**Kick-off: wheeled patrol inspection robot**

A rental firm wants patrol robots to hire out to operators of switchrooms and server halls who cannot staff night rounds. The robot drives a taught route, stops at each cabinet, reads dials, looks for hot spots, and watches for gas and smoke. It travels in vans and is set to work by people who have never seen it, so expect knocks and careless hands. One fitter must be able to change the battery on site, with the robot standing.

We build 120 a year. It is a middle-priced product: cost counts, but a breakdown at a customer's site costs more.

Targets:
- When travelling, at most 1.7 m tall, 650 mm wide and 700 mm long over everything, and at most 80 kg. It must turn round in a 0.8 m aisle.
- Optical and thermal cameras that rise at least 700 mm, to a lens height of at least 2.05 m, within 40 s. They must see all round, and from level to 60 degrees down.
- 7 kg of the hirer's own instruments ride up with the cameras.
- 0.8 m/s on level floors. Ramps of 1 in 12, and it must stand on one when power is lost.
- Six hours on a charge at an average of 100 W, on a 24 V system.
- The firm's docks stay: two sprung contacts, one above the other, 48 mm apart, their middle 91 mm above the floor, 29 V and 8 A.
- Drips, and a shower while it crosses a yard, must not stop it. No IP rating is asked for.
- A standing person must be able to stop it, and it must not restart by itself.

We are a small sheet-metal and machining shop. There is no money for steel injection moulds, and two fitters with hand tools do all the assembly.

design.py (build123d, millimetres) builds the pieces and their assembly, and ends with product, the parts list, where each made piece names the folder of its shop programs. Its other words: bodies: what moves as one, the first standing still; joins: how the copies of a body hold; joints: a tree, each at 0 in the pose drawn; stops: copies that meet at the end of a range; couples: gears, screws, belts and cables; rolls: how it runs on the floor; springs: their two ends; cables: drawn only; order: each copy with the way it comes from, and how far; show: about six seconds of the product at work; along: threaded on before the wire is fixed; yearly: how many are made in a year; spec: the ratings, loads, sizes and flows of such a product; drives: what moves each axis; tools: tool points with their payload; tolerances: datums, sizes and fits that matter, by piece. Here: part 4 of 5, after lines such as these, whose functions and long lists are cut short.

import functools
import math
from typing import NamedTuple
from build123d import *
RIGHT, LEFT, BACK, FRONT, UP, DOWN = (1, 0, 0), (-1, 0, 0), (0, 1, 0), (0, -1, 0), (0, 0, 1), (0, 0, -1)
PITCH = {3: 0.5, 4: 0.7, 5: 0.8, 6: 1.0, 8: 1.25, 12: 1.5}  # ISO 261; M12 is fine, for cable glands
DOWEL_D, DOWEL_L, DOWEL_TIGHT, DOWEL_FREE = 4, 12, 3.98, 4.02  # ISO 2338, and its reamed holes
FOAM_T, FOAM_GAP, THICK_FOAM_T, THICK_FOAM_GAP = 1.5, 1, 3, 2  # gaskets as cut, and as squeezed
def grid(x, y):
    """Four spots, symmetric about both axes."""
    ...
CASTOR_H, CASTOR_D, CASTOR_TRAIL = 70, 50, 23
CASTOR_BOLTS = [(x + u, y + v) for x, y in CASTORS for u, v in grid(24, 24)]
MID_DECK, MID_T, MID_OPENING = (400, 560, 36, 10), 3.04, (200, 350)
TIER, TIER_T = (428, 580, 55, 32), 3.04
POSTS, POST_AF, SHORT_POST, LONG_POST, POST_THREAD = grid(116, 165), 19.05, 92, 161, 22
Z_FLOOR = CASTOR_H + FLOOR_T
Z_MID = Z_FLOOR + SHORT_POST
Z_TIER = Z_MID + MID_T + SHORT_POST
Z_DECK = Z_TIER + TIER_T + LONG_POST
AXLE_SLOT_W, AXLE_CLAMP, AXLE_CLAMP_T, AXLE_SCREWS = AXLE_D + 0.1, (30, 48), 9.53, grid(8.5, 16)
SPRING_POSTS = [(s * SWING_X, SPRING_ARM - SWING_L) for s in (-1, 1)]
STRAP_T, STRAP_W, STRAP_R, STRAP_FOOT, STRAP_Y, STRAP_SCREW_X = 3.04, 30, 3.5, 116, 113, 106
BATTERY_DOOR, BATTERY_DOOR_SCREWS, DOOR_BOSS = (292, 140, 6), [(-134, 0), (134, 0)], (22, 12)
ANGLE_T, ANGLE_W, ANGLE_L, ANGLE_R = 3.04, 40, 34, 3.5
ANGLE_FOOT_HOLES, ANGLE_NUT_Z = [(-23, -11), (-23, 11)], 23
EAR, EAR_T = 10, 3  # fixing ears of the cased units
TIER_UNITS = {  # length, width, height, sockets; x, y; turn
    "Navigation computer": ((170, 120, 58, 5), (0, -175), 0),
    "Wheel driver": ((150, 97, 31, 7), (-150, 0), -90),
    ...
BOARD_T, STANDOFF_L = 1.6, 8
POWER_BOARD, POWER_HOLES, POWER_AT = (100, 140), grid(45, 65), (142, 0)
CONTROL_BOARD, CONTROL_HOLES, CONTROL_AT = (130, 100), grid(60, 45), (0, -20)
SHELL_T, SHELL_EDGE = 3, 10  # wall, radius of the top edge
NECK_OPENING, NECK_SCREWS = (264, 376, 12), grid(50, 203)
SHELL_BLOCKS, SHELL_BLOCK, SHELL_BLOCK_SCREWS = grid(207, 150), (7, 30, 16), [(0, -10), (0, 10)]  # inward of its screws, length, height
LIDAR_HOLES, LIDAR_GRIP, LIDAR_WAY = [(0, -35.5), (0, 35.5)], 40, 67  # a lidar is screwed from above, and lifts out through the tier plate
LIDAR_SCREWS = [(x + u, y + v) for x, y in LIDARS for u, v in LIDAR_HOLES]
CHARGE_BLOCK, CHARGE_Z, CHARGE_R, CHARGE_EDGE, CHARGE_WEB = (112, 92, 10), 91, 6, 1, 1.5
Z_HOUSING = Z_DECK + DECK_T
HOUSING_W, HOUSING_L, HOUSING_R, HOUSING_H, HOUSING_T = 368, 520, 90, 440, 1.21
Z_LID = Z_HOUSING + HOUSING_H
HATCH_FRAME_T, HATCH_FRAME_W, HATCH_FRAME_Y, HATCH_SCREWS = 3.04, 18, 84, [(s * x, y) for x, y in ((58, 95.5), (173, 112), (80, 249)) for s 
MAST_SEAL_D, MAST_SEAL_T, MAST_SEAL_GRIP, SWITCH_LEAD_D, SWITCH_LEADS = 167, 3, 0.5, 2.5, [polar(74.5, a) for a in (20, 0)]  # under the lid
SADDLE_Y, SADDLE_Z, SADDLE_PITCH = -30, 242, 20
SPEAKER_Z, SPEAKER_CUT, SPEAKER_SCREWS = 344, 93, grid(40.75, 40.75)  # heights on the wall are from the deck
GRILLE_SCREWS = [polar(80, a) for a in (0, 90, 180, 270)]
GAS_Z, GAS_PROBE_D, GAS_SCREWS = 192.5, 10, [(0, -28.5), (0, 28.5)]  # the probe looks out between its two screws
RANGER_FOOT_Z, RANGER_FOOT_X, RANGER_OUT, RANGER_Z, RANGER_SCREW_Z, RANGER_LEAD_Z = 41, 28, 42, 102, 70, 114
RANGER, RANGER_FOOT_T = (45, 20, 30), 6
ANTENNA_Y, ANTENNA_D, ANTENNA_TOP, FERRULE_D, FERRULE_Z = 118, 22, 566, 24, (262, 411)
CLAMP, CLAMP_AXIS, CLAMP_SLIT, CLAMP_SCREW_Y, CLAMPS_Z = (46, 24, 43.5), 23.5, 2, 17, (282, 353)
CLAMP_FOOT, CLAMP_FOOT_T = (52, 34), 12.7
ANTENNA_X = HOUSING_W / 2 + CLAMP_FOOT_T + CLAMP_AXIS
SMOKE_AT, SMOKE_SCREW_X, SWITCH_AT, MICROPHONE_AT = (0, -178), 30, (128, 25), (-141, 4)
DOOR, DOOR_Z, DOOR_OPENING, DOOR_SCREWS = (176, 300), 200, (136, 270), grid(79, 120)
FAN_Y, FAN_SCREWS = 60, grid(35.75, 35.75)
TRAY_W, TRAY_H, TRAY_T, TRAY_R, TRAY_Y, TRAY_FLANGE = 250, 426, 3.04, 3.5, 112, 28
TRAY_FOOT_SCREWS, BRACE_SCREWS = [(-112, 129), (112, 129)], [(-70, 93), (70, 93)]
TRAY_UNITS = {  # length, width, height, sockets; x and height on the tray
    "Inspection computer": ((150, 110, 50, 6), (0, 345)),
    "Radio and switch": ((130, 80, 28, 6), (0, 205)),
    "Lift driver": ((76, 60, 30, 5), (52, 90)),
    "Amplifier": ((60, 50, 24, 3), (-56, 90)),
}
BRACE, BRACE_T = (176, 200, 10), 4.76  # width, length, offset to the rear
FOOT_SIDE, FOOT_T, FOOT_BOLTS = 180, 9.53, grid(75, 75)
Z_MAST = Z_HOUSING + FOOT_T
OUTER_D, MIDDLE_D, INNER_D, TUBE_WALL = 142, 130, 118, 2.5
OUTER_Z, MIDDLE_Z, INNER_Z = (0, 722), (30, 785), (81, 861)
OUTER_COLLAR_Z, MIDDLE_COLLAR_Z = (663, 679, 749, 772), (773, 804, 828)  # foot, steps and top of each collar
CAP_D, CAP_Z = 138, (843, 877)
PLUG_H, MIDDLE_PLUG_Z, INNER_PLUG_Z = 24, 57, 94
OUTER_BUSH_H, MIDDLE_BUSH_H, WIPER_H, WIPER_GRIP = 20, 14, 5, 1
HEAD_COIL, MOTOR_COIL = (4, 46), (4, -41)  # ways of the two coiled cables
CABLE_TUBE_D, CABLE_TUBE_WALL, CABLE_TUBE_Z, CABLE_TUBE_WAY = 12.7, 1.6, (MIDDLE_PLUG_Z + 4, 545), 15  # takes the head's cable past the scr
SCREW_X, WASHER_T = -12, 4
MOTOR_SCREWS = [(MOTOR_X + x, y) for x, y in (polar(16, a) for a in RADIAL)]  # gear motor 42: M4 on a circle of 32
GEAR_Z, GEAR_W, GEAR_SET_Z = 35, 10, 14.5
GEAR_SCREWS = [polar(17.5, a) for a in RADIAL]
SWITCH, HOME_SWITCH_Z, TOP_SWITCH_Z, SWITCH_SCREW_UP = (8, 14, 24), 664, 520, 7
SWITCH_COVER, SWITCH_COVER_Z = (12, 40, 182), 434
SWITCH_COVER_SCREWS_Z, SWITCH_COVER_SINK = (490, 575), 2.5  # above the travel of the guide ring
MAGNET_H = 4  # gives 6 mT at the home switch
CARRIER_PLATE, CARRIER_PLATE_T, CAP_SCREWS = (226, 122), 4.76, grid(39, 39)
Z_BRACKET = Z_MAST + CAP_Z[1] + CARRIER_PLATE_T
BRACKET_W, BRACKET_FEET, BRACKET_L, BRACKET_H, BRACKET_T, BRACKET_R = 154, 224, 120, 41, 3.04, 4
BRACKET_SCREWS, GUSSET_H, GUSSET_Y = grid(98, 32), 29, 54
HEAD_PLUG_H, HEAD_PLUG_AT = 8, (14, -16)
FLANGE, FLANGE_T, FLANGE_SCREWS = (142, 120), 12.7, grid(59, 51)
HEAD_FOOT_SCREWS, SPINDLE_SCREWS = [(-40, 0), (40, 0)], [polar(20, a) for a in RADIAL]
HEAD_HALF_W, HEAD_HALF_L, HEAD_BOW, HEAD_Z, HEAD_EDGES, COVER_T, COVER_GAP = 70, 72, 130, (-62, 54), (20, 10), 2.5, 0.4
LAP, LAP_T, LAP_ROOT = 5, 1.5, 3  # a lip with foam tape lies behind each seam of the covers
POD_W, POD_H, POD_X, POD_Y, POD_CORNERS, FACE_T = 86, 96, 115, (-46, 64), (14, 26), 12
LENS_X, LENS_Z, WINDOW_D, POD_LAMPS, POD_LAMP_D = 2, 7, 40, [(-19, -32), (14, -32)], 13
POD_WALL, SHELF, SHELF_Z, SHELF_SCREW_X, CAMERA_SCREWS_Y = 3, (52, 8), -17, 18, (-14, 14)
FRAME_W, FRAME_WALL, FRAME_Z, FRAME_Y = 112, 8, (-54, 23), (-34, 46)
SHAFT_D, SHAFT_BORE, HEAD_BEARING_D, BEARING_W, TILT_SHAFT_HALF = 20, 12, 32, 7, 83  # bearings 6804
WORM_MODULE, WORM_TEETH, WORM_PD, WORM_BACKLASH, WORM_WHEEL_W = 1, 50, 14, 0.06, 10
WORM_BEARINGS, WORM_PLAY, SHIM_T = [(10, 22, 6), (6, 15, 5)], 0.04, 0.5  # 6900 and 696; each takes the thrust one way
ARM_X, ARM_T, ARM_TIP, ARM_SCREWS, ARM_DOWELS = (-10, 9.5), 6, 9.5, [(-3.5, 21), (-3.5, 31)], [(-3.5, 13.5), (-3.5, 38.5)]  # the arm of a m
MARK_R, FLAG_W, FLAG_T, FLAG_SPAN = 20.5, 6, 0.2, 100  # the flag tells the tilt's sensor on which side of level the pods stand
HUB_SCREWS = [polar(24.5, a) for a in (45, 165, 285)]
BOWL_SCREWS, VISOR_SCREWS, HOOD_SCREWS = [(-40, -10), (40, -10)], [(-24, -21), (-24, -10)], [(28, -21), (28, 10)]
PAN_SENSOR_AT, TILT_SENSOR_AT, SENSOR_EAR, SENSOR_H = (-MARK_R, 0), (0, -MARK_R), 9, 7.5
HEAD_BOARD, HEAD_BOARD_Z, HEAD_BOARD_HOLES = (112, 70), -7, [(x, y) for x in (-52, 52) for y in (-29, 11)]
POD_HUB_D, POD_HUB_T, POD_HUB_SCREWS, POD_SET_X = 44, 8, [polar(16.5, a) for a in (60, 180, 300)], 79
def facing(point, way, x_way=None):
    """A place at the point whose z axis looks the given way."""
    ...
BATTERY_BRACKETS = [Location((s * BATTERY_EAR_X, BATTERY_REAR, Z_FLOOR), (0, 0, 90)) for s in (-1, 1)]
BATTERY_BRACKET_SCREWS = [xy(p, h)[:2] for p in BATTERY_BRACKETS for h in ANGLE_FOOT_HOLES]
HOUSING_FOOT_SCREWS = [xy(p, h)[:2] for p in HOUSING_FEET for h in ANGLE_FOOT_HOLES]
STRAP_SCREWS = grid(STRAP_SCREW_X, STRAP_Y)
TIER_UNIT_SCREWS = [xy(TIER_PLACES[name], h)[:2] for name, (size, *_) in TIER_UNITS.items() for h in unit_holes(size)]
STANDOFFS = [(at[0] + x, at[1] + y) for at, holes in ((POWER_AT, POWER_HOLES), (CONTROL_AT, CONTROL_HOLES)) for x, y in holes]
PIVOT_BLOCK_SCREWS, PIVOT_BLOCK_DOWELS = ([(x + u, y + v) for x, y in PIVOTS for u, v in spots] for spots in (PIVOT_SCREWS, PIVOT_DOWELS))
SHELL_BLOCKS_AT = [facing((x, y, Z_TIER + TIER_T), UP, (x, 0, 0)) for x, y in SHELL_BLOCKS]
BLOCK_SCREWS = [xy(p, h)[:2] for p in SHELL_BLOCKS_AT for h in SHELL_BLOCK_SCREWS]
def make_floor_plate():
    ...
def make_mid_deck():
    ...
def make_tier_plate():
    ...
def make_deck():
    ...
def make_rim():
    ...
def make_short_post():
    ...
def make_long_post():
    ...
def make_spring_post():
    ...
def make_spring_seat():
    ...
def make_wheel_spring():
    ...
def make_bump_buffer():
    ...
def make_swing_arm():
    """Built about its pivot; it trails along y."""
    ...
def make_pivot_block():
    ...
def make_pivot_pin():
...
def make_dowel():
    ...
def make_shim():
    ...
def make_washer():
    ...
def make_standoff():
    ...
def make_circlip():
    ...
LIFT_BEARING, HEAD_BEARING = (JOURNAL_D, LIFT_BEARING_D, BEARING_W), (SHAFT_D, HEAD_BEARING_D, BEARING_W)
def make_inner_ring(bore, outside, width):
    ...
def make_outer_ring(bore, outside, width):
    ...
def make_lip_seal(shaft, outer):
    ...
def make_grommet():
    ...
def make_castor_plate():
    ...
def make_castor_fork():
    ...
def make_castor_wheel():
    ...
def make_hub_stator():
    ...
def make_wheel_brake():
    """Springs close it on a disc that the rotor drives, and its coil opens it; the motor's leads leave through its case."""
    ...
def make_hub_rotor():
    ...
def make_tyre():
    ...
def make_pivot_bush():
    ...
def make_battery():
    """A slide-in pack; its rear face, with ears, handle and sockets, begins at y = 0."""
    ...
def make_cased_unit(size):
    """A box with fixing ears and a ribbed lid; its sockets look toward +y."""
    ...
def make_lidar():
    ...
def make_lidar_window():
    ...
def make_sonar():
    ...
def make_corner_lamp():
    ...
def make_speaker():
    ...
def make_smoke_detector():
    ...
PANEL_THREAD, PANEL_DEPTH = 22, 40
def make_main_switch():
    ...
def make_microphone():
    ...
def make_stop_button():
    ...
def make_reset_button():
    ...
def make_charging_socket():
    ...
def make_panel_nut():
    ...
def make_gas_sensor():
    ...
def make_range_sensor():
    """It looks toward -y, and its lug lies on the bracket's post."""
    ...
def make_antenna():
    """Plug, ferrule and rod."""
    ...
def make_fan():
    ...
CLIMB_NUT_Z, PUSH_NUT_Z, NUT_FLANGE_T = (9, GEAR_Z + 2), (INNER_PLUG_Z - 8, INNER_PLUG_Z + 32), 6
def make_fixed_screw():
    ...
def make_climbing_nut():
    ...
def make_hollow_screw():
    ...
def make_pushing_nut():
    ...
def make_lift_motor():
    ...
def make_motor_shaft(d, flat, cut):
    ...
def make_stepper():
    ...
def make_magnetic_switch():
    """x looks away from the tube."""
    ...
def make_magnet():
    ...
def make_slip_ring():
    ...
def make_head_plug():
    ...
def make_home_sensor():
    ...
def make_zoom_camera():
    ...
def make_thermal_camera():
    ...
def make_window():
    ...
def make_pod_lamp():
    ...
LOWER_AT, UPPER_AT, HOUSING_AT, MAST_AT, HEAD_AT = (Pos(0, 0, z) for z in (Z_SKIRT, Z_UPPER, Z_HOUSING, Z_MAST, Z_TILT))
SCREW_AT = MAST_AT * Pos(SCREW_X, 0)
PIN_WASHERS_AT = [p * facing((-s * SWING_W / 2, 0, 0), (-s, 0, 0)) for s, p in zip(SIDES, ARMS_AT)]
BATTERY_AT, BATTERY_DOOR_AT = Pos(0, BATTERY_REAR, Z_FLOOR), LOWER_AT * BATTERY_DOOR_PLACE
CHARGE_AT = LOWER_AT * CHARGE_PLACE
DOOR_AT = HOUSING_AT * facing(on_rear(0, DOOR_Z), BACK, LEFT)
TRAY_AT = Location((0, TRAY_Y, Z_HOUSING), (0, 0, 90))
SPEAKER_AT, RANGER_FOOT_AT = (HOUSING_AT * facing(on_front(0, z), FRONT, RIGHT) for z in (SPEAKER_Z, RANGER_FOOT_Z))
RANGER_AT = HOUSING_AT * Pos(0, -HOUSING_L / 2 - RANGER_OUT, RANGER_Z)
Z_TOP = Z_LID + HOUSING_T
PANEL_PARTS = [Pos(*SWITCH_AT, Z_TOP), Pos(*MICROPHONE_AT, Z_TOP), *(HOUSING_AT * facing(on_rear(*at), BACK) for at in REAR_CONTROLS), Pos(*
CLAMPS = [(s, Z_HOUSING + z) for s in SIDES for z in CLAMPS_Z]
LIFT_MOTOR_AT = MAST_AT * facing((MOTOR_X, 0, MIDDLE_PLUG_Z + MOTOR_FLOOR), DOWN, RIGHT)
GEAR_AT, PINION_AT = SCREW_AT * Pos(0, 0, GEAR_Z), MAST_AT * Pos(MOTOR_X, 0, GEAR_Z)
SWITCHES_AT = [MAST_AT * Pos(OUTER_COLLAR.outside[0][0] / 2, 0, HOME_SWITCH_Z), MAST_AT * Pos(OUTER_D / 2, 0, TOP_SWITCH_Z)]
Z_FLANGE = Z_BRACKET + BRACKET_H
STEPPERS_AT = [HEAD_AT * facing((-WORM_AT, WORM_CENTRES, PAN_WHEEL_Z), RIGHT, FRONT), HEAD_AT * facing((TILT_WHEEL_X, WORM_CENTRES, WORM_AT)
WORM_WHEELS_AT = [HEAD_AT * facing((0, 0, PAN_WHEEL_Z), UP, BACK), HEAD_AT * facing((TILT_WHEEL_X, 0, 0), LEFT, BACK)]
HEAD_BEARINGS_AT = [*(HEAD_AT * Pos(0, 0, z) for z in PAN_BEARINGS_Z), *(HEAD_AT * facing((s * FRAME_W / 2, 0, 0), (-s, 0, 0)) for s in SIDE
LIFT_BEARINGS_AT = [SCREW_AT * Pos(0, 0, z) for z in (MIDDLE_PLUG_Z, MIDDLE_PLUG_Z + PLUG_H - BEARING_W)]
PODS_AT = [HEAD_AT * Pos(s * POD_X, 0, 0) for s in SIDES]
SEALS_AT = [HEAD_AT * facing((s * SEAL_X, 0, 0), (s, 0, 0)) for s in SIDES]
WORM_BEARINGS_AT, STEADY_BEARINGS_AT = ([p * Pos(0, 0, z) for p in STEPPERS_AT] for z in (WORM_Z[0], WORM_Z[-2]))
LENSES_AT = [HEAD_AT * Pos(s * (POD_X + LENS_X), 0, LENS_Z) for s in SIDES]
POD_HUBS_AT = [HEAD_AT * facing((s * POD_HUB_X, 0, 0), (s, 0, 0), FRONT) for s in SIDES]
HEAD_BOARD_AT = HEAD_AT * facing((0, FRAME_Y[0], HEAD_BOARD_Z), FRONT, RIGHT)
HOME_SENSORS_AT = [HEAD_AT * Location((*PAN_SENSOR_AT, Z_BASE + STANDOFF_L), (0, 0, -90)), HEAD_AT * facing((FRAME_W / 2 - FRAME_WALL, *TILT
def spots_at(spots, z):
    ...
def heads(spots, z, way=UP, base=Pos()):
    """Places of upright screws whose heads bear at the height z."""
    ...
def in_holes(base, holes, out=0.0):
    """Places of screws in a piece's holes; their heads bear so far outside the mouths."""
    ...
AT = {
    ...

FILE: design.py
    "Standoff": spots_at(STANDOFFS, Z_TIER + TIER_T) + heads([PAN_SENSOR_SCREW], Z_BASE, UP, HEAD_AT),
    "Power board": [Pos(*POWER_AT, Z_TIER + TIER_T + STANDOFF_L)],
    "Controller board": [Pos(*CONTROL_AT, Z_TIER + TIER_T + STANDOFF_L)],
    "Upper shell": [UPPER_AT],
    "Shell block": SHELL_BLOCKS_AT,
    "Shell insert": [p for base in SHELL_BLOCKS_AT for p in in_holes(base, BLOCK_INSERT)] + heads(BATTERY_DOOR_SCREWS, -SHELL_T, UP, BATTERY_DOOR_AT),
    "Ultrasonic sensor": [UPPER_AT * p for p in SONAR_PLACES],
    "Deck": [Pos(0, 0, Z_DECK)],
    "Rim": [Pos(0, 0, Z_DECK)],
    "Housing wall": [HOUSING_AT],
    "Wall tape": [HOUSING_AT],
    "Mast seal": [Pos(0, 0, Z_LID - MAST_SEAL_T)],
    "Cable saddle": [HOUSING_AT * facing((HOUSING_W / 2 - HOUSING_T, SADDLE_Y, SADDLE_Z), LEFT, UP)],
    "Lid": [Pos(0, 0, Z_LID)],
    "Hatch": [Pos(0, 0, Z_LID + FOAM_GAP)],
    "Hatch gasket": [Pos(0, 0, Z_LID)],
    "Hatch frame": [Pos(0, 0, Z_LID - HATCH_FRAME_T)],
    "Service door": [DOOR_AT],
    "Fan": [DOOR_AT * Pos(0, FAN_Y, -25)],
    "Electronics tray": [TRAY_AT],
    "Mast brace": [Pos(0, 0, Z_HOUSING + TRAY_H)],
    "Wall clinch nut": [HOUSING_AT * facing(Vector(at) + Vector(way) * HOUSING_T, way) for at, way in WALL_CLINCH_NUTS],
    "Grommet": [HOUSING_AT * facing(at, -Vector(way)) for at, way in WALL_GROMMETS],
    "Speaker": [SPEAKER_AT],
    "Grille": [SPEAKER_AT],
    "Gas sensor": [HOUSING_AT * facing((0, HOUSING_T - HOUSING_L / 2, GAS_Z), BACK, LEFT)],
    "Sensor bracket": [RANGER_FOOT_AT],
    "Range sensor": [RANGER_AT],
    "Smoke detector": [Pos(*SMOKE_AT, Z_TOP)],
    "Main switch": PANEL_PARTS[:1],
    "Microphone": PANEL_PARTS[1:2],
    "Emergency stop button": [PANEL_PARTS[2], PANEL_PARTS[5]],  # rear, front
    "Reset button": PANEL_PARTS[3:4],
    "Charging socket": PANEL_PARTS[4:5],
    "Panel nut": [p * facing((0, 0, -HOUSING_T), DOWN) for p in PANEL_PARTS] + [facing((*HEAD_PLUG_AT, Z_BRACKET - CARRIER_PLATE_T), DOWN)],
    "Clamp foot": [facing((s * HOUSING_W / 2, ANTENNA_Y, z), (s, 0, 0), BACK) for s, z in CLAMPS],
    "Antenna clamp": [facing((s * (HOUSING_W / 2 + CLAMP_FOOT_T), ANTENNA_Y, z), (s, 0, 0), BACK) for s, z in CLAMPS],
    "Antenna": [Pos(s * ANTENNA_X, ANTENNA_Y, Z_HOUSING + FERRULE_Z[0]) for s in SIDES],
    "Mast foot": [HOUSING_AT],
    "Cable gland": heads([HEAD_COIL, MOTOR_COIL], Z_HOUSING, DOWN) + heads([MOTOR_COIL], Z_MAST + MIDDLE_PLUG_Z, DOWN),
    "Foot ring": [MAST_AT],
    "Outer tube": [MAST_AT],
    "Middle tube": [MAST_AT * Pos(0, 0, MIDDLE_Z[0])],
    "Inner tube": [MAST_AT * Pos(0, 0, INNER_Z[0])],
    "Middle plug": [MAST_AT * Pos(0, 0, MIDDLE_PLUG_Z)],
    "Inner plug": [MAST_AT * Pos(0, 0, INNER_PLUG_Z)],
    "Cable tube": [MAST_AT * Pos(*HEAD_COIL, CABLE_TUBE_Z[0])],
    "Cable bush": heads([HEAD_COIL], MIDDLE_PLUG_Z, DOWN, MAST_AT) + heads([HEAD_COIL], CABLE_TUBE_Z[1], UP, MAST_AT),
    "Middle guide ring": [MAST_AT * Pos(0, 0, MIDDLE_PLUG_Z)],
    "Inner guide ring": [MAST_AT * Pos(0, 0, INNER_PLUG_Z)],
    "Outer collar": [MAST_AT * Pos(0, 0, OUTER_COLLAR_Z[0])],
    "Middle collar": [MAST_AT * Pos(0, 0, MIDDLE_COLLAR_Z[0])],
    "Outer bush": [MAST_AT * Pos(0, 0, OUTER_Z[1])],
    "Middle bush": [MAST_AT * Pos(0, 0, MIDDLE_Z[1])],
    "Outer wiper": [MAST_AT * Pos(0, 0, OUTER_Z[1] + OUTER_BUSH_H)],
    "Middle wiper": [MAST_AT * Pos(0, 0, MIDDLE_Z[1] + MIDDLE_BUSH_H)],
    "Mast cap": [MAST_AT * Pos(0, 0, CAP_Z[0])],
    "Fixed lead screw": [SCREW_AT],
    "Climbing nut": [SCREW_AT],
    "Hollow lead screw": [SCREW_AT],
    "Pushing nut": [SCREW_AT],
    "Lead screw washer": [SCREW_AT * Pos(0, 0, -FOOT_T - WASHER_T)],
    "Lift bearing inner ring": LIFT_BEARINGS_AT,
    "Lift bearing outer ring": LIFT_BEARINGS_AT,
    "Lift motor": [LIFT_MOTOR_AT],
    "Lift motor shaft": [LIFT_MOTOR_AT],
    "Lift gear": [GEAR_AT],
    "Lift pinion": [PINION_AT],
    "Magnet": [MAST_AT * facing((MIDDLE_D / 2 - MAGNET_H - 0.3, 0, z), RIGHT) for z in MAGNETS_Z],
    "Magnetic limit switch": SWITCHES_AT,
    "Switch cover": [MAST_AT * Pos(0, 0, SWITCH_COVER_Z)],
    "Carrier plate": [MAST_AT * Pos(0, 0, CAP_Z[1])],
    "Head plug": [Pos(*HEAD_PLUG_AT, Z_BRACKET)],
    "Head bracket": [Pos(0, 0, Z_BRACKET)],
    "Gusset": [facing((x, y + math.copysign(BRACKET_T / 2, x), Z_BRACKET + BRACKET_T), (0, -x, 0), (x, 0, 0)) for x, y in grid(BRACKET_W / 2, GUSSET_Y)],
    "Bracket clinch nut": heads(BRACKET_SCREWS, Z_BRACKET + BRACKET_T) + heads(FLANGE_SCREWS, Z_FLANGE - BRACKET_T, DOWN),
    "Head flange": [Pos(0, 0, Z_FLANGE)],
    "Head foot": [Pos(0, 0, Z_FLANGE + FLANGE_T)],
    **{name: [HEAD_AT] for name in ("Pan spindle", "Pan hub", "Head frame", "Head bowl", "Head visor", "Head hood", "Bowl tape", "Hood tape")},
    "Short tape": [HEAD_AT * Pos(s * (HEAD_HALF_W - LIP_FACE + FOAM_T / 2), -(LAP + TAPE_EDGE) / 2, SHORT_TAPE_Z) for s in SIDES],
    "Slip ring": [HEAD_AT * Pos(0, 0, SLIP_RING_TOP)],
    "Pan seal": [HEAD_AT * Pos(0, 0, HUB_FOOT_Z)],
    "Tilt seal": [HEAD_AT * facing((s * (SEAL_X + SEAL_W), 0, 0), (-s, 0, 0)) for s in SIDES],
    "Seal housing": SEALS_AT,
    "O-ring": [p * Pos(0, 0, sum(O_RING_GROOVE) / 2) for p in SEALS_AT],
    "Head bearing inner ring": HEAD_BEARINGS_AT,
    "Head bearing outer ring": HEAD_BEARINGS_AT,
    "Circlip": [HEAD_AT * Pos(0, 0, PAN_CLIP_Z), *(HEAD_AT * facing((s * FRAME_W / 2, 0, 0), (s, 0, 0), DOWN if s < 0 else UP) for s in SIDES)],
    "Tilt shaft": [HEAD_AT * facing((0, 0, 0), RIGHT, DOWN)],
    "Shaft grommet": [HEAD_AT * facing((0, -SHAFT_D / 2, 0), BACK, RIGHT)],
    "Worm wheel": WORM_WHEELS_AT,
    "Worm": STEPPERS_AT,
    "Worm bearing inner ring": WORM_BEARINGS_AT,
    "Worm bearing outer ring": WORM_BEARINGS_AT,
    "Steady bearing inner ring": STEADY_BEARINGS_AT,
    "Steady bearing outer ring": STEADY_BEARINGS_AT,
    "Worm shim": [p * Pos(0, 0, -SHIM_T) for p in WORM_BEARINGS_AT],
    "Mount dowel": [HEAD_AT * facing(Vector(p) + Vector(way) * (FRAME_WALL + ARM_T - DOWEL_L), way) for spots, way in ((PAN_MOUNT_DOWELS, UP), (TILT_MOUNT_DOWELS, LEFT)) for p in spots],
    "Home flag": [WORM_WHEELS_AT[1] * Location((0, 0, -WORM_WHEEL_W / 2 - FLAG_T), (0, 0, 90))],
    "Stepper motor": STEPPERS_AT,
    "Stepper shaft": STEPPERS_AT,
    "Pan mount": STEPPERS_AT[:1],
    "Tilt mount": STEPPERS_AT[1:],
    "Home sensor": HOME_SENSORS_AT,
    "Head board": [HEAD_BOARD_AT],
    "Pod hub": POD_HUBS_AT,
    "Left pod": PODS_AT[:1],
    "Right pod": PODS_AT[1:],
    "Thermal face": PODS_AT[:1],
    "Zoom face": PODS_AT[1:],
    "Pod gasket": [p * facing((0, POD_Y[0], 0), BACK, LEFT) for p in PODS_AT],
    "Lens gasket": [LENSES_AT[0] * facing((0, FACE_Y + 4, 0), BACK)],
    "Thermal camera": LENSES_AT[:1],
    "Zoom camera": LENSES_AT[1:],
    "Glass window": [LENSES_AT[1] * facing((0, FACE_Y + WINDOW_LIP, 0), BACK)],
    "Pod lamp": [PODS_AT[1] * facing((x, FACE_Y, z), FRONT) for x, z in POD_LAMPS],
}


def holes_of(name, holes, out=0.0):
    return [p for base in AT[name] for p in in_holes(base, holes, out)]


def on_shaft(base, hole, seat, length):
    """A set screw in that hole, its tip on a flat so far from the axis."""
    return in_holes(base, [hole], seat + length - math.hypot(*hole.at[:2]))

# Set screws and the screws of running gear and mast get medium thread lock; those through ABS or PA12 and those of covers get none.
SCREWS = {  # standard and size, places
    "Castor bolt": ("ISO7380 M6x12", heads(CASTOR_BOLTS, CASTOR_H - 2, DOWN)),
    "Spring post screw": ("ISO7380 M5x16", heads(SPRING_POSTS, CASTOR_H, DOWN) + heads(SPRING_POSTS, Z_MID + MID_T)),
    "Pivot block screw": ("ISO7380 M6x16", heads(PIVOT_BLOCK_SCREWS, CASTOR_H, DOWN)),
    "Pin screw": ("ISO7380 M6x16", [p * Pos(0, 0, WASHER_T) for p in PIN_WASHERS_AT]),
    "Post screw": ("ISO4762 M8x20", heads(POSTS, CASTOR_H, DOWN) + heads(POSTS, Z_HOUSING)),
    "Post stud": ("ISO4026 M8x35", heads(POSTS, Z_MID + 19) + heads(POSTS, Z_TIER + 19)),
    "Axle screw": ("ISO7380 M6x30", [p for base in AT["Axle clamp"] for p in heads(AXLE_SCREWS, 0, DOWN, base)]),
    "Strap screw": ("ISO7380 M5x8", heads(STRAP_SCREWS, Z_FLOOR + STRAP_T)),
    "Battery screw": ("ISO7380 M4x10", [p * facing((EAR_T, 0, ANGLE_NUT_Z), RIGHT) for p in BATTERY_BRACKETS]),
    "Battery door screw": ("ISO7380 M4x12", heads(BATTERY_DOOR_SCREWS, SHELL_T, UP, BATTERY_DOOR_AT)),
    "Angle screw": ("ISO7380 M5x10", heads(BATTERY_BRACKET_SCREWS, Z_FLOOR + ANGLE_T) + heads(HOUSING_FOOT_SCREWS, Z_HOUSING + ANGLE_T)),
    "Lidar screw": ("ISO4762 M4x45", heads(LIDAR_SCREWS, Z_MID + MID_T + LIDAR_GRIP)),
    "Contact screw": ("ISO7380 M4x10", heads(CHARGE_SCREWS, -SHELL_T, DOWN, CHARGE_AT)),
    "Terminal screw": ("ISO7380 M4x6", heads(CHARGE_TERMINALS, CHARGE_WEB - TERMINAL_T, DOWN, CHARGE_AT)),
    "Neck screw": ("ISO7380 M3x6", heads(NECK_SCREWS, Z_TIER - SHELL_T, DOWN)),
    "Block screw": ("ISO7380 M3x20", heads(BLOCK_SCREWS, Z_TIER + TIER_T + SHELL_BLOCK[2])),
    "Shell screw": ("ISO7380 M4x10", holes_of("Shell block", BLOCK_INSERT, SHELL_T)),
    "Unit screw with thread lock": ("ISO7380 M3x6", heads(TIER_UNIT_SCREWS, Z_TIER + TIER_T + EAR_T) + [facing((x, TRAY_Y + EAR_T, Z_HOUSING + z), BACK) for x, z in TRAY_UNIT_SCREWS]),
    "Board screw": ("ISO7380 M3x6", heads(STANDOFFS, Z_TIER + TIER_T + STANDOFF_L + BOARD_T) + heads(HEAD_BOARD_HOLES, BOARD_T, UP, HEAD_BOARD_AT)),
    "Tray screw": ("ISO7380 M5x10", heads(TRAY_FOOT_SCREWS, Z_HOUSING + TRAY_T)),
    "Brace screw": ("ISO7380 M3x8", heads(BRACE_SCREWS, Z_HOUSING + TRAY_H + BRACE_T)),
    "Housing screw": ("ISO7380 M4x8", [HOUSING_AT * facing(at, -Vector(way)) for at, way in WALL_FOOT_SCREWS]),
    "Hatch screw": ("ISO7380 M3x6", heads(HATCH_SCREWS, Z_TOP + FOAM_GAP)),
    "Door screw": ("ISO7380 M4x6", heads(DOOR_SCREWS, HOUSING_T, UP, DOOR_AT)),
    "Fan screw": ("ISO7380 M4x10", heads([(x, FAN_Y + y) for x, y in FAN_SCREWS], HOUSING_T, UP, DOOR_AT)),
    "Speaker screw": ("ISO7380 M4x6", heads(SPEAKER_SCREWS, 2, UP, SPEAKER_AT)),
    "Grille screw": ("TAPPING 2.9x9.5", heads(GRILLE_SCREWS, -HOUSING_T, DOWN, SPEAKER_AT)),
    "Gas sensor screw": ("ISO7380 M4x6", [HOUSING_AT * facing(on_front(x, GAS_Z + z), FRONT) for x, z in GAS_SCREWS]),
    "Saddle screw": ("ISO7380 M3x6", [HOUSING_AT * facing(at, RIGHT) for at in SADDLE_SCREWS]),
    "Sensor bracket screw": ("ISO7380 M4x10", heads([(s * RANGER_FOOT_X, 0) for s in SIDES], RANGER_FOOT_T, UP, RANGER_FOOT_AT)),
    "Range sensor screw": ("TAPPING 2.9x9.5", [RANGER_AT * facing((0, -RANGER_POST / 2 - 2.5, RANGER_SCREW_Z - RANGER_Z), FRONT)]),
    "Detector screw": ("ISO7380 M4x10", heads(SMOKE_SCREWS, Z_LID, DOWN)),
    "Clamp screw": ("ISO4762 M4x60", [p for base in AT["Antenna clamp"] for p in heads(CLAMP_SCREWS, CLAMP[2], UP, base)]),
    "Mast bolt": ("ISO4762 M8x20", heads(FOOT_BOLTS, Z_MAST)),
    "Foot ring screw": ("ISO10642 M5x20", holes_of("Mast foot", MAST_FOOT_HOLES[:4], -0.2)),
    "Lead screw bolt": ("ISO4762 M6x16", heads([(0, 0)], -FOOT_T - WASHER_T, DOWN, SCREW_AT)),
    "Outer tube screw": ("ISO7380 M5x10", holes_of("Outer tube", OUTER_TUBE_HOLES[:4])),
    "Middle ring screw": ("ISO10642 M3x12", holes_of("Middle guide ring", ring_holes(MIDDLE_GUIDE_RING), -RING_SINK)),
    "Inner ring screw": ("ISO10642 M3x12", holes_of("Inner guide ring", ring_holes(INNER_GUIDE_RING), -RING_SINK)),
    "Outer collar screw": ("ISO10642 M3x8", holes_of("Outer collar", OUTER_COLLAR_HOLES[:4])),
    "Middle collar screw": ("ISO10642 M3x8", holes_of("Middle collar", MIDDLE_COLLAR_HOLES)),
    "Cap screw": ("ISO10642 M3x8", holes_of("Inner tube", INNER_TUBE_HOLES[4:])),
    "Lift motor screw": ("ISO7380 M4x10", heads(MOTOR_SCREWS, MIDDLE_PLUG_Z, DOWN, MAST_AT)),
    "Climbing nut screw": ("ISO4762 M4x12", heads(GEAR_SCREWS, GEAR_Z - NUT_FLANGE_T, DOWN, SCREW_AT)),
    "Pushing nut screw": ("ISO4762 M4x30", holes_of("Inner plug", INNER_PLUG_HOLES)),
    "Gear set screw": ("ISO4026 M4x8", on_shaft(GEAR_AT, LIFT_GEAR_HOLES[-1], JOURNAL_D / 2 - 0.8, 8)),
    "Pinion set screw": ("ISO4026 M4x8", on_shaft(PINION_AT, LIFT_PINION_HOLES[0], 3, 8)),
    "Switch screw": ("ISO7380 M3x12", [p * facing((SWITCH[0], 0, SWITCH_SCREW_UP), RIGHT) for p in SWITCHES_AT]),
    "Switch cover screw": ("ISO7380 M3x12", [MAST_AT * facing((OUTER_D / 2 + SWITCH_COVER[0] - SWITCH_COVER_SINK, 0, z), RIGHT) for z in SWITCH_COVER_SCREWS_Z]),
    "Carrier screw": ("ISO4762 M5x12", heads(CAP_SCREWS, Z_BRACKET)),
    "Bracket screw": ("ISO4762 M4x12", heads(BRACKET_SCREWS, Z_BRACKET - CARRIER_PLATE_T, DOWN)),
    "Flange screw": ("ISO4762 M4x20", heads(FLANGE_SCREWS, Z_FLANGE + FLANGE_T)),
    "Spindle screw": ("ISO4762 M4x20", heads(SPINDLE_SCREWS, Z_FLANGE, DOWN)),
    "Head foot screw": ("TAPPING 2.9x19", heads(HEAD_FOOT_SCREWS, Z_FLANGE, DOWN)),
    "Slip ring set screw": ("ISO4026 M3x4", on_shaft(HEAD_AT, PAN_SPINDLE_HOLES[-1], SLIP_RING_D / 2, 4)),
    "Hub screw": ("ISO7380 M4x16", heads(HUB_SCREWS, Z_BASE, UP, HEAD_AT)),
    "Wheel set screw": ("ISO4026 M4x6", [p for base in WORM_WHEELS_AT for p in on_shaft(base, WORM_WHEEL_HOLES[0], SHAFT_D / 2 - SHAFT_FLAT, 6)]),
    "Worm set screw": ("ISO4026 M3x4", [p for base in STEPPERS_AT for p in on_shaft(base, WORM_HOLES[0], 2, 4)]),
    "Stepper screw": ("ISO10642 M3x12", [p for base in STEPPERS_AT for p in in_holes(base, MOUNT_HOLES, -0.1)]),
    "Mount screw": ("ISO7380 M4x10", [HEAD_AT * facing(Vector(p) - Vector(way) * MOUNT_BORE_H, way) for spots, way in ((PAN_MOUNT_SCREWS, DOWN), (TILT_MOUNT_SCREWS, RIGHT)) for p in spots]),
    "Sensor screw": ("ISO7380 M3x6", [p * facing((0, -SENSOR_EAR, 2), UP) for p in HOME_SENSORS_AT]),
    "Bowl screw": ("ISO10642 M3x12", heads(BOWL_SCREWS, HEAD_Z[0] + 0.2, DOWN, HEAD_AT)),
    "Cover screw": ("ISO10642 M3x20", [HEAD_AT * facing((s * (HEAD_HALF_W - 0.2), y, z), (s, 0, 0)) for s in SIDES for y, z in VISOR_SCREWS + HOOD_SCREWS]),
    "Pod screw": ("ISO10642 M3x8", [p for base in POD_HUBS_AT for p in heads(POD_HUB_SCREWS, 0.1 - POD_WALL, DOWN, base)]),
    "Pod set screw": ("ISO4026 M4x12", [p for base in POD_HUBS_AT for p in on_shaft(base, POD_HUB_HOLES[-1], SHAFT_D / 2 - SHAFT_FLAT, 12)]),
    "Camera screw": ("ISO7380 M3x12", [p for base in LENSES_AT for p in heads([(0, y) for y in CAMERA_SCREWS_Y], SHELF_Z - SHELF[1] - LENS_Z, DOWN, base)]),
    "Face screw": ("TAPPING 2.9x13", [base * facing((x, POD_Y[1], z), BACK) for base in PODS_AT for x, z in SHELF_SCREWS]),
}
AT |= {name: places for name, (_, places) in SCREWS.items()}


def copies(name, piece):
    return [place * piece for place in AT[name]]


def screws(name):
    return copies(name, make_screw(SCREWS[name][0]))


if __name__ == "__main__":
    assembly = Compound(children=[
        *copies("Floor plate", make_floor_plate()),  # Floor plate
        *copies("Castor clinch nut", make_castor_clinch_nut()),  # Castor clinch nut
        *copies("Castor plate", make_castor_plate()),  # Castor plate
        *copies("Castor fork", make_castor_fork()),  # Castor fork
        *copies("Castor wheel", make_castor_wheel()),  # Castor wheel
        *copies("Spring post", make_spring_post()),  # Spring post
        *copies("Short post", make_short_post()),  # Short post
        *copies("Long post", make_long_post()),  # Long post
        *copies("Pivot block", make_pivot_block()),  # Pivot block
        *copies("Pivot dowel", make_dowel()),  # Pivot dowel
        *copies("Pivot bush", make_pivot_bush()),  # Pivot bush
        *copies("Pivot pin", make_pivot_pin()),  # Pivot pin
        *copies("Pin washer", make_washer()),  # Pin washer
        *copies("Swing arm", make_swing_arm()),  # Swing arm
        *copies("Axle clamp", make_axle_clamp()),  # Axle clamp
        *copies("Wheel brake", make_wheel_brake()),  # Wheel brake
        *copies("Hub motor stator", make_hub_stator()),  # Hub motor stator
        *copies("Hub motor rotor", make_hub_rotor()),  # Hub motor rotor
        *copies("Tyre", make_tyre()),  # Tyre
        *copies("Wheel spring", make_wheel_spring()),  # Wheel spring
        *copies("Bump buffer", make_bump_buffer()),  # Bump buffer
        *copies("Spring seat", make_spring_seat()),  # Spring seat
        *copies("Battery", make_battery()),  # Battery
        *copies("Battery door", make_battery_door()),  # Battery door
        *copies("Door boss", make_door_boss()),  # Door boss
        *copies("Battery strap", make_battery_strap()),  # Battery strap
        *copies("Battery pad", make_battery_pad()),  # Battery pad
        *copies("Angle bracket", make_angle_bracket()),  # Angle bracket
        *copies("Angle clinch nut", make_clinch_nut()),  # Angle clinch nut
        *copies("Mid deck", make_mid_deck()),  # Mid deck
        *copies("Lidar", make_lidar()),  # Lidar
        *copies("Lidar window", make_lidar_window()),  # Lidar window
        *copies("Lower shell", make_lower_shell()),  # Lower shell
        *copies("Corner lamp", make_corner_lamp()),  # Corner lamp
        *copies("Charging block", make_charging_block()),  # Charging block
        *copies("Charging bezel", make_charging_bezel()),  # Charging bezel
        *copies("Contact strip", make_contact_strip()),  # Contact strip
        *copies("Ring terminal", make_ring_terminal()),  # Ring terminal
        *copies("Tier plate", make_tier_plate()),  # Tier plate
        *copies("Edge strip", make_edge_strip()),  # Edge strip
        *copies("Navigation computer", make_cased_unit(TIER_UNITS["Navigation computer"][0])),  # Navigation computer
        *copies("Wheel driver", make_cased_unit(TIER_UNITS["Wheel driver"][0])),  # Wheel driver
        *copies("Converter", make_cased_unit(TIER_UNITS["Converter"][0])),  # Converter
        *copies("Safety relay", make_cased_unit(TIER_UNITS["Safety relay"][0])),  # Safety relay
        *copies("Mast junction", make_cased_unit(TIER_UNITS["Mast junction"][0])),  # Mast junction
        *copies("Inspection computer", make_cased_unit(TRAY_UNITS["Inspection computer"][0])),  # Inspection computer
        *copies("Radio and switch", make_cased_unit(TRAY_UNITS["Radio and switch"][0])),  # Radio and switch
        *copies("Lift driver", make_cased_unit(TRAY_UNITS["Lift driver"][0])),  # Lift driver
        *copies("Amplifier", make_cased_unit(TRAY_UNITS["Amplifier"][0])),  # Amplifier
        *copies("Standoff", make_standoff()),  # Standoff
        *copies("Power board", make_power_board()),  # Power board
        *copies("Controller board", make_controller_board()),  # Controller board
        *copies("Upper shell", make_upper_shell()),  # Upper shell
        *copies("Shell block", make_shell_block()),  # Shell block
        *copies("Shell insert", make_insert()),  # Shell insert
        *copies("Ultrasonic sensor", make_sonar()),  # Ultrasonic sensor
        *copies("Deck", make_deck()),  # Deck
        *copies("Rim", make_rim()),  # Rim
        *copies("Housing wall", make_housing_wall()),  # Housing wall
        *copies("Wall tape", make_wall_tape()),  # Wall tape
        *copies("Mast seal", make_mast_seal()),  # Mast seal
        *copies("Cable saddle", make_cable_saddle()),  # Cable saddle
        *copies("Lid", make_lid()),  # Lid
        *copies("Hatch", make_hatch()),  # Hatch
        *copies("Hatch gasket", make_hatch_gasket()),  # Hatch gasket
        *copies("Hatch frame", make_hatch_frame()),  # Hatch frame
        *copies("Service door", make_service_door()),  # Service door
        *copies("Fan", make_fan()),  # Fan
        *copies("Electronics tray", make_electronics_tray()),  # Electronics tray
        *copies("Mast brace", make_mast_brace()),  # Mast brace
        *copies("Wall clinch nut", make_clinch_nut()),  # Wall clinch nut
        *copies("Grommet", make_grommet()),  # Grommet
        *copies("Speaker", make_speaker()),  # Speaker
        *copies("Grille", make_grille()),  # Grille
        *copies("Gas sensor", make_gas_sensor()),  # Gas sensor
        *copies("Sensor bracket", make_sensor_bracket()),  # Sensor bracket
        *copies("Range sensor", make_range_sensor()),  # Range sensor
        *copies("Smoke detector", make_smoke_detector()),  # Smoke detector
        *copies("Main switch", make_main_switch()),  # Main switch
        *copies("Microphone", make_microphone()),  # Microphone
        *copies("Emergency stop button", make_stop_button()),  # Emergency stop button
        *copies("Reset button", make_reset_button()),  # Reset button
        *copies("Charging socket", make_charging_socket()),  # Charging socket
        *copies("Panel nut", make_panel_nut()),  # Panel nut
        *copies("Clamp foot", make_clamp_foot()),  # Clamp foot
        *copies("Antenna clamp", make_antenna_clamp()),  # Antenna clamp
        *copies("Antenna", make_antenna()),  # Antenna
        *copies("Mast foot", make_mast_foot()),  # Mast foot
        *copies("Cable gland", make_cable_gland()),  # Cable gland
        *copies("Foot ring", make_foot_ring()),  # Foot ring
        *copies("Outer tube", make_outer_tube()),  # Outer tube
        *copies("Middle tube", make_middle_tube()),  # Middle tube
        *copies("Inner tube", make_inner_tube()),  # Inner tube
        *copies("Middle plug", make_middle_plug()),  # Middle plug
        *copies("Inner plug", make_inner_plug()),  # Inner plug
        *copies("Cable tube", make_cable_tube()),  # Cable tube
        *copies("Cable bush", make_cable_bush()),  # Cable bush
        *copies("Middle guide ring", make_middle_guide_ring()),  # Middle guide ring
        *copies("Inner guide ring", make_inner_guide_ring()),  # Inner guide ring
        *copies("Outer collar", make_outer_collar()),  # Outer collar
        *copies("Middle collar", make_middle_collar()),  # Middle collar
        *copies("Outer bush", make_outer_bush()),  # Outer bush
        *copies("Middle bush", make_middle_bush()),  # Middle bush
        *copies("Outer wiper", make_outer_wiper()),  # Outer wiper
        *copies("Middle wiper", make_middle_wiper()),  # Middle wiper
        *copies("Mast cap", make_mast_cap()),  # Mast cap
        *copies("Fixed lead screw", make_fixed_screw()),  # Fixed lead screw
        *copies("Climbing nut", make_climbing_nut()),  # Climbing nut
        *copies("Hollow lead screw", make_hollow_screw()),  # Hollow lead screw
        *copies("Pushing nut", make_pushing_nut()),  # Pushing nut
        *copies("Lead screw washer", make_washer()),  # Lead screw washer
        *copies("Lift bearing inner ring", make_inner_ring(*LIFT_BEARING)),  # Lift bearing inner ring
        *copies("Lift bearing outer ring", make_outer_ring(*LIFT_BEARING)),  # Lift bearing outer ring
        *copies("Lift motor", make_lift_motor()),  # Lift motor
        *copies("Lift motor shaft", make_motor_shaft(8, 7, 16)),  # Lift motor shaft
        *copies("Lift gear", make_lift_gear()),  # Lift gear
        *copies("Lift pinion", make_lift_pinion()),  # Lift pinion
        *copies("Magnet", make_magnet()),  # Magnet
        *copies("Magnetic limit switch", make_magnetic_switch()),  # Magnetic limit switch
        *copies("Switch cover", make_switch_cover()),  # Switch cover
        *copies("Carrier plate", make_carrier_plate()),  # Carrier plate
        *copies("Head plug", make_head_plug()),  # Head plug
        *copies("Head bracket", make_head_bracket()),  # Head bracket
        *copies("Gusset", make_gusset()),  # Gusset
        *copies("Bracket clinch nut", make_clinch_nut()),  # Bracket clinch nut
        *copies("Head flange", make_head_flange()),  # Head flange
        *copies("Head foot", make_head_foot()),  # Head foot
        *copies("Pan spindle", make_pan_spindle()),  # Pan spindle
        *copies("Pan hub", make_pan_hub()),  # Pan hub
        *copies("Head frame", make_head_frame()),  # Head frame
        *copies("Head bowl", make_head_bowl()),  # Head bowl
        *copies("Head visor", make_head_visor()),  # Head visor
        *copies("Head hood", make_head_hood()),  # Head hood
        *copies("Bowl tape", make_bowl_tape()),  # Bowl tape
        *copies("Hood tape", make_hood_tape()),  # Hood tape
        *copies("Short tape", make_short_tape()),  # Short tape
        *copies("Slip ring", make_slip_ring()),  # Slip ring
        *copies("Pan seal", make_lip_seal(25, HEAD_BEARING_D)),  # Pan seal
        *copies("Tilt seal", make_lip_seal(SHAFT_D, SEAL_D)),  # Tilt seal
        *copies("Seal housing", make_seal_housing()),  # Seal housing
        *copies("O-ring", make_o_ring()),  # O-ring
        *copies("Head bearing inner ring", make_inner_ring(*HEAD_BEARING)),  # Head bearing inner ring
        *copies("Head bearing outer ring", make_outer_ring(*HEAD_BEARING)),  # Head bearing outer ring
        *copies("Circlip", make_circlip()),  # Circlip
        *copies("Tilt shaft", make_tilt_shaft()),  # Tilt shaft
        *copies("Shaft grommet", make_shaft_grommet()),  # Shaft grommet
        *copies("Worm wheel", make_worm_wheel()),  # Worm wheel
        *copies("Home flag", make_home_flag()),  # Home flag
        *copies("Worm", make_worm()),  # Worm
        *copies("Worm bearing inner ring", make_inner_ring(*WORM_BEARINGS[0])),  # Worm bearing inner ring
        *copies("Worm bearing outer ring", make_outer_ring(*WORM_BEARINGS[0])),  # Worm bearing outer ring
        *copies("Steady bearing inner ring", make_inner_ring(*WORM_BEARINGS[1])),  # Steady bearing inner ring
        *copies("Steady bearing outer ring", make_outer_ring(*WORM_BEARINGS[1])),  # Steady bearing outer ring
        *copies("Worm shim", make_shim()),  # Worm shim
        *copies("Stepper motor", make_stepper()),  # Stepper motor
        *copies("Stepper shaft", make_motor_shaft(5, 4.5, 15)),  # Stepper shaft
        *copies("Pan mount", make_pan_mount()),  # Pan mount
        *copies("Tilt mount", make_tilt_mount()),  # Tilt mount
        *copies("Mount dowel", make_dowel()),  # Mount dowel
        *copies("Home sensor", make_home_sensor()),  # Home sensor
        *copies("Head board", make_head_board()),  # Head board
        *copies("Pod hub", make_pod_hub()),  # Pod hub
        *copies("Left pod", make_left_pod()),  # Left pod
        *copies("Right pod", make_right_pod()),  # Right pod
        *copies("Thermal face", make_thermal_face()),  # Thermal face
        *copies("Zoom face", make_zoom_face()),  # Zoom face
        *copies("Pod gasket", make_pod_gasket()),  # Pod gasket
        *copies("Lens gasket", make_lens_gasket()),  # Lens gasket
        *copies("Thermal camera", make_thermal_camera()),  # Thermal camera
        *copies("Zoom camera", make_zoom_camera()),  # Zoom camera
        *copies("Glass window", make_window()),  # Glass window
        *copies("Pod lamp", make_pod_lamp()),  # Pod lamp
        *screws("Castor bolt"),  # Castor bolt
        *screws("Spring post screw"),  # Spring post screw
        *screws("Pivot block screw"),  # Pivot block screw
        *screws("Pin screw"),  # Pin screw
        *screws("Post screw"),  # Post screw
        *screws("Post stud"),  # Post stud
        *screws("Axle screw"),  # Axle screw
        *screws("Strap screw"),  # Strap screw
        *screws("Battery screw"),  # Battery screw
        *screws("Battery door screw"),  # Battery door screw
        *screws("Angle screw"),  # Angle screw
        *screws("Lidar screw"),  # Lidar screw
        *screws("Contact screw"),  # Contact screw
        *screws("Terminal screw"),  # Terminal screw
        *screws("Neck screw"),  # Neck screw
        *screws("Block screw"),  # Block screw
        *screws("Shell screw"),  # Shell screw
        *screws("Unit screw with thread lock"),  # Unit screw with thread lock
        *screws("Board screw"),  # Board screw
        *screws("Tray screw"),  # Tray screw
        *screws("Brace screw"),  # Brace screw
        *screws("Housing screw"),  # Housing screw
        *screws("Hatch screw"),  # Hatch screw
        *screws("Door screw"),  # Door screw
        *screws("Fan screw"),  # Fan screw
        *screws("Speaker screw"),  # Speaker screw
        *screws("Grille screw"),  # Grille screw
        *screws("Gas sensor screw"),  # Gas sensor screw
        *screws("Saddle screw"),  # Saddle screw
        *screws("Sensor bracket screw"),  # Sensor bracket screw
        *screws("Range sensor screw"),  # Range sensor screw
        *screws("Detector screw"),  # Detector screw
        *screws("Clamp screw"),  # Clamp screw
        *screws("Mast bolt"),  # Mast bolt
        *screws("Foot ring screw"),  # Foot ring screw
        *screws("Lead screw bolt"),  # Lead screw bolt
        *screws("Outer tube screw"),  # Outer tube screw
        *screws("Middle ring screw"),  # Middle ring screw

        *screws("Inner ring screw"),  # Inner ring screw
        *screws("Outer collar screw"),  # Outer collar screw
        *screws("Middle collar screw"),  # Middle collar screw
        *screws("Cap screw"),  # Cap screw
        *screws("Lift motor screw"),  # Lift motor screw
        *screws("Climbing nut screw"),  # Climbing nut screw
        *screws("Pushing nut screw"),  # Pushing nut screw
        *screws("Gear set screw"),  # Gear set screw
        *screws("Pinion set screw"),  # Pinion set screw
        *screws("Switch screw"),  # Switch screw
        *screws("Switch cover screw"),  # Switch cover screw
        *screws("Carrier screw"),  # Carrier screw
        *screws("Bracket screw"),  # Bracket screw
        *screws("Flange screw"),  # Flange screw
        *screws("Spindle screw"),  # Spindle screw
        *screws("Head foot screw"),  # Head foot screw
        *screws("Slip ring set screw"),  # Slip ring set screw
        *screws("Hub screw"),  # Hub screw
        *screws("Wheel set screw"),  # Wheel set screw
        *screws("Worm set screw"),  # Worm set screw
        *screws("Stepper screw"),  # Stepper screw
        *screws("Mount screw"),  # Mount screw
        *screws("Sensor screw"),  # Sensor screw
        *screws("Bowl screw"),  # Bowl screw
        *screws("Cover screw"),  # Cover screw
        *screws("Pod screw"),  # Pod screw
        *screws("Pod set screw"),  # Pod set screw
        *screws("Camera screw"),  # Camera screw
        *screws("Face screw"),  # Face screw
    ])


# ---------------------------------------------------------------- the product
def each(name, first=1, last=None):
    return [f"{name}-{k}" for k in range(first, (last or len(AT[name])) + 1)]


def all_of(*names):
    return [c for name in names for c in each(name)]


def made(material, finish):
    return {"material": material, "finish": finish}


def bought(name, material, finish, grams, threads=()):
    return {"bought": name, "material": material, "finish": finish, "grams": grams} | ({"threads": list(threads)} if threads else {})


def thread(d, start, end, male=False, pitch=None):
    return {"male": male, "d": d, "pitch": pitch or PITCH[d], "from": start, "to": end}


WHITE, WHITE_PLASTIC, BLACK, BLACK_PLASTIC, DARK = "#f1f3f4 paint", "#f1f3f4 plastic", "#2b2e30 paint", "#2a2a2e plastic", "#45484c plastic"
ALU, SHEET_ALU, TUBE_ALU, STEEL, SHEET_STEEL, FREE_STEEL, ACETAL = "aluminium 6061-T6", "aluminium 5052-H32", "aluminium 6063-T6", "mild steel S235", "steel DC01", "free-cutting steel 11SMnPb30", "acetal (POM)"
MADE = {
    "Floor plate": made(STEEL, BLACK),
    **{n: made(ALU, "aluminium") for n in ("Mid deck", "Tier plate", "Short post", "Long post", "Swing arm", "Pivot block", "Clamp foot", "Mast foot", "Foot ring", "Middle plug", "Inner plug", "Cable tube", "Head frame", "Pan mount", "Tilt mount", "Seal housing", "Pod hub")},
    **{n: made(ALU, WHITE) for n in ("Deck", "Head flange", "Pan hub")},
    **{n: made(ALU, BLACK) for n in ("Mast brace", "Outer collar", "Middle collar", "Mast cap", "Carrier plate")},
    **{n: made(TUBE_ALU, "#2b2e30 anodised") for n in ("Outer tube", "Middle tube", "Inner tube", "Antenna clamp")},
    **{n: made(SHEET_ALU, WHITE) for n in ("Head bracket", "Gusset")},
    "Electronics tray": made(SHEET_ALU, "aluminium"),
    **{n: made(SHEET_STEEL, WHITE) for n in ("Housing wall", "Lid", "Hatch", "Hatch frame", "Service door")},
    **{n: made(STEEL, "zinc steel") for n in ("Battery strap", "Angle bracket")},
    "Axle clamp": made("structural steel S355", "zinc steel"),
    **{n: made(FREE_STEEL, "nickel") for n in ("Pan spindle", "Tilt shaft", "Pivot pin")},
    **{n: made("steel C45", "steel") for n in ("Lift gear", "Lift pinion", "Worm")},
    "Spring post": made(FREE_STEEL, "zinc steel"),
    "Worm wheel": made("phosphor bronze", "bronze"),
    "Wheel spring": made("spring steel", "steel"),
    **{n: made(ACETAL, "white plastic") for n in ("Spring seat", "Middle guide ring", "Inner guide ring", "Outer bush", "Middle bush")},
    **{n: made("felt", "grey") for n in ("Outer wiper", "Middle wiper")},
    **{n: made("ABS", WHITE_PLASTIC) for n in ("Lower shell", "Upper shell", "Battery door", "Charging bezel")},
    **{n: made("foam", "black") for n in ("Battery pad", "Hatch gasket", "Pod gasket", "Lens gasket")},
    **{n: made("rubber EPDM", "black rubber") for n in ("Mast seal", "Bump buffer")},
    "Rim": made("rubber EPDM", "#3c4148 rubber"),
    "Charging block": made("PA6 V0", "#4a4846 plastic"),
    "Contact strip": made("brass C360", "nickel"),
    **{n: made("PA12", WHITE) for n in ("Sensor bracket", "Head foot", "Head bowl", "Head hood", "Left pod", "Right pod")},
    **{n: made("PA12", "white plastic") for n in ("Shell block", "Door boss")},
    "Grille": made("PA12", "#e2e2ea paint"),
    **{n: made("PA12", BLACK) for n in ("Switch cover", "Head visor", "Thermal face", "Zoom face")},
    **{n: made("FR4", "green") for n in ("Power board", "Controller board", "Head board")},
}
CASTOR = "plate castor, 70 high, 50 mm rubber wheel, 40 kg"
HUB_MOTOR = "brushless hub motor 6.5 inch, 24 V 150 W, 5 N m, with spring-applied brake 4 N m, 4096-count encoder and solid tyre"
LIDAR = "2D lidar scanner 270 degrees, 12 V 3 W, Ethernet"
FIXED_SCREW = "lead screw Tr16x4 left hand with stop ring and bronze flange nut"
HOLLOW_SCREW = "hollow lead screw Tr32x4 with stop ring and bronze flange nut"
LIFT_MOTOR = "planetary gear motor 42 mm, 24 V, 420 rpm, 0.8 N m, encoder"
STEPPER = "flat NEMA 17 stepper motor, 24 V 1 A, 0.14 N m"
PANEL_THREADS = [thread(PANEL_THREAD, (0, 0, -14), (0, 0, 0), True, 1.5)]
CAMERA_THREADS = [thread(3, (0, y, SHELF_Z - LENS_Z), (0, y, SHELF_Z - LENS_Z + 6)) for y in CAMERA_SCREWS_Y]
BOUGHT = {
    "Castor plate": bought(CASTOR, "zinc steel", "zinc steel", 86),
    "Castor fork": bought(CASTOR, "zinc steel", "zinc steel", 93),
    "Castor wheel": bought(CASTOR, "rubber", "#3a3a3a rubber", 33),
    "Hub motor stator": bought(HUB_MOTOR, "steel", "steel", 1400),
    "Hub motor rotor": bought(HUB_MOTOR, "aluminium", "black paint", 1100),
    "Tyre": bought(HUB_MOTOR, "rubber", "black rubber", 400),
    "Wheel brake": bought(HUB_MOTOR, "steel", "black paint", 550),
    "Pivot bush": bought("flanged composite bush 20 x 23 x 11.5, flange 30, PTFE lined", "steel", "tin", 12),
    **{n: {"bought": "ISO2338 4x12"} for n in ("Pivot dowel", "Mount dowel")},
    "Battery": bought("slide-in LiFePO4 battery pack 25.6 V 30 Ah with protection board, thermistor, 30 A fuse and CAN", "cells in a steel case", "#2f6fc0 paint", 6800),
    "Lidar": bought(LIDAR, "aluminium", "#4a4846 paint", 200),
    "Lidar window": bought(LIDAR, "PC", BLACK_PLASTIC, 40),
    "Ultrasonic sensor": bought("ultrasonic sensor with two transducers, 12 V 0.2 W", "ABS", DARK, 25),
    "Corner lamp": bought("oval LED marker lamp 12 V 0.5 W", "PC", "#b9b8d0 plastic", 6),
    "Navigation computer": bought("fanless computer 12 V 20 W", "aluminium", "dark grey paint", 950),
    "Wheel driver": bought("dual servo driver for hub motors, 24 V, 15 A a channel, two brake outputs, CAN", "aluminium", "black paint", 420),
    "Converter": bought("DC converter 24 V to 12 V, 120 W", "aluminium", "aluminium", 280),
    "Safety relay": bought("two-channel safety relay with contactors, 24 V 40 A, off-delay 1 s, manual reset", "PA6", "#e0b020 plastic", 380),
    "Mast junction": bought("junction box for a hybrid cable, supply 24 V 5 A and Ethernet", "PA6", "light grey plastic", 45),
    "Inspection computer": bought("fanless image computer 12 V 25 W", "aluminium", "dark grey paint", 700),
    "Radio and switch": bought("wireless client with 5-port Ethernet switch, 12 V 6 W", "steel", "#35507a paint", 300),
    "Lift driver": bought("DC servo driver 24 V 10 A, CAN", "aluminium", "black paint", 130),
    "Amplifier": bought("audio amplifier 12 V 15 W", "aluminium", "aluminium", 80),
    "Standoff": bought("brass board pillar M3, 8 high, with stud", "brass", "brass", 1.7, [thread(3, (0, 0, 0), (0, 0, -6), True), thread(3, (0, 0, STANDOFF_L), (0, 0, STANDOFF_L - 6))]),
    "Fan": bought("axial fan 80 x 80 x 25, 12 V 2 W, with M4 inserts", "PBT", "black plastic", 80, [thread(4, (x, y, 25), (x, y, 0)) for x, y in FAN_SCREWS]),
    **{n: {"bought": "CLINCH M4"} for n in ("Wall clinch nut", "Angle clinch nut", "Bracket clinch nut")},
    "Castor clinch nut": {"bought": "CLINCH M6"},
    "Shell insert": {"bought": "INSERT M4x8"},
    "Cable gland": {"bought": "GLAND M12"},
    "Ring terminal": bought("ring terminal 2.5 mm2, M4, angled 90 degrees", "copper", "tin", 1),
    "Edge strip": bought("self-adhesive rubber edge strip for 3 mm plate", "rubber EPDM", "black rubber", 2),
    "Wall tape": bought("self-adhesive EPDM foam tape 5 x 3, 1625 long", "foam", "#d8dadc plastic", 4),
    **{name: bought(f"self-adhesive EPDM foam tape 4.5 x 1.5, {length} long", "foam", "black", grams) for name, length, grams in (("Bowl tape", 485, 0.5), ("Hood tape", 285, 0.3), ("Short tape", SHORT_TAPE_L, 0.1))},
    "Cable saddle": bought("cable saddle with two M3 inserts", "PA6", "white plastic", 3, [thread(3, (x, y, 0), (x, y, 7)) for x, y in SADDLE_HOLES]),
    "Cable bush": bought("rubber strain relief bush for a 9.4 mm hole and a 6 mm cable", "rubber NBR", "black rubber", 0.5),
    "O-ring": {"bought": "ORING 30x2"},
    "Home flag": bought("self-adhesive matt black foil, sector of a ring 35 x 47", "PET", "black plastic", 0.1),
    "Worm shim": bought("shim ring 18 x 21.8 x 0.5, picked for 0.02 to 0.06 of end play", "spring steel", "steel", 0.5),
    **{f"{name} bearing {race} ring": {"bought": size} for name, size in (("Worm", "BEARING 6900"), ("Steady", "BEARING 696")) for race in ("inner", "outer")},
    "Shaft grommet": bought("oval rubber grommet for a slot 26 x 9", "rubber NBR", "black rubber", 0.6),
    "Grommet": bought("rubber grommet for an 8 mm hole, bore 4.2", "rubber", "black rubber", 0.4),
    "Speaker": bought("4 inch weatherproof loudspeaker, 8 ohm, 15 W", "steel", "#b8b8c4 paint", 330),
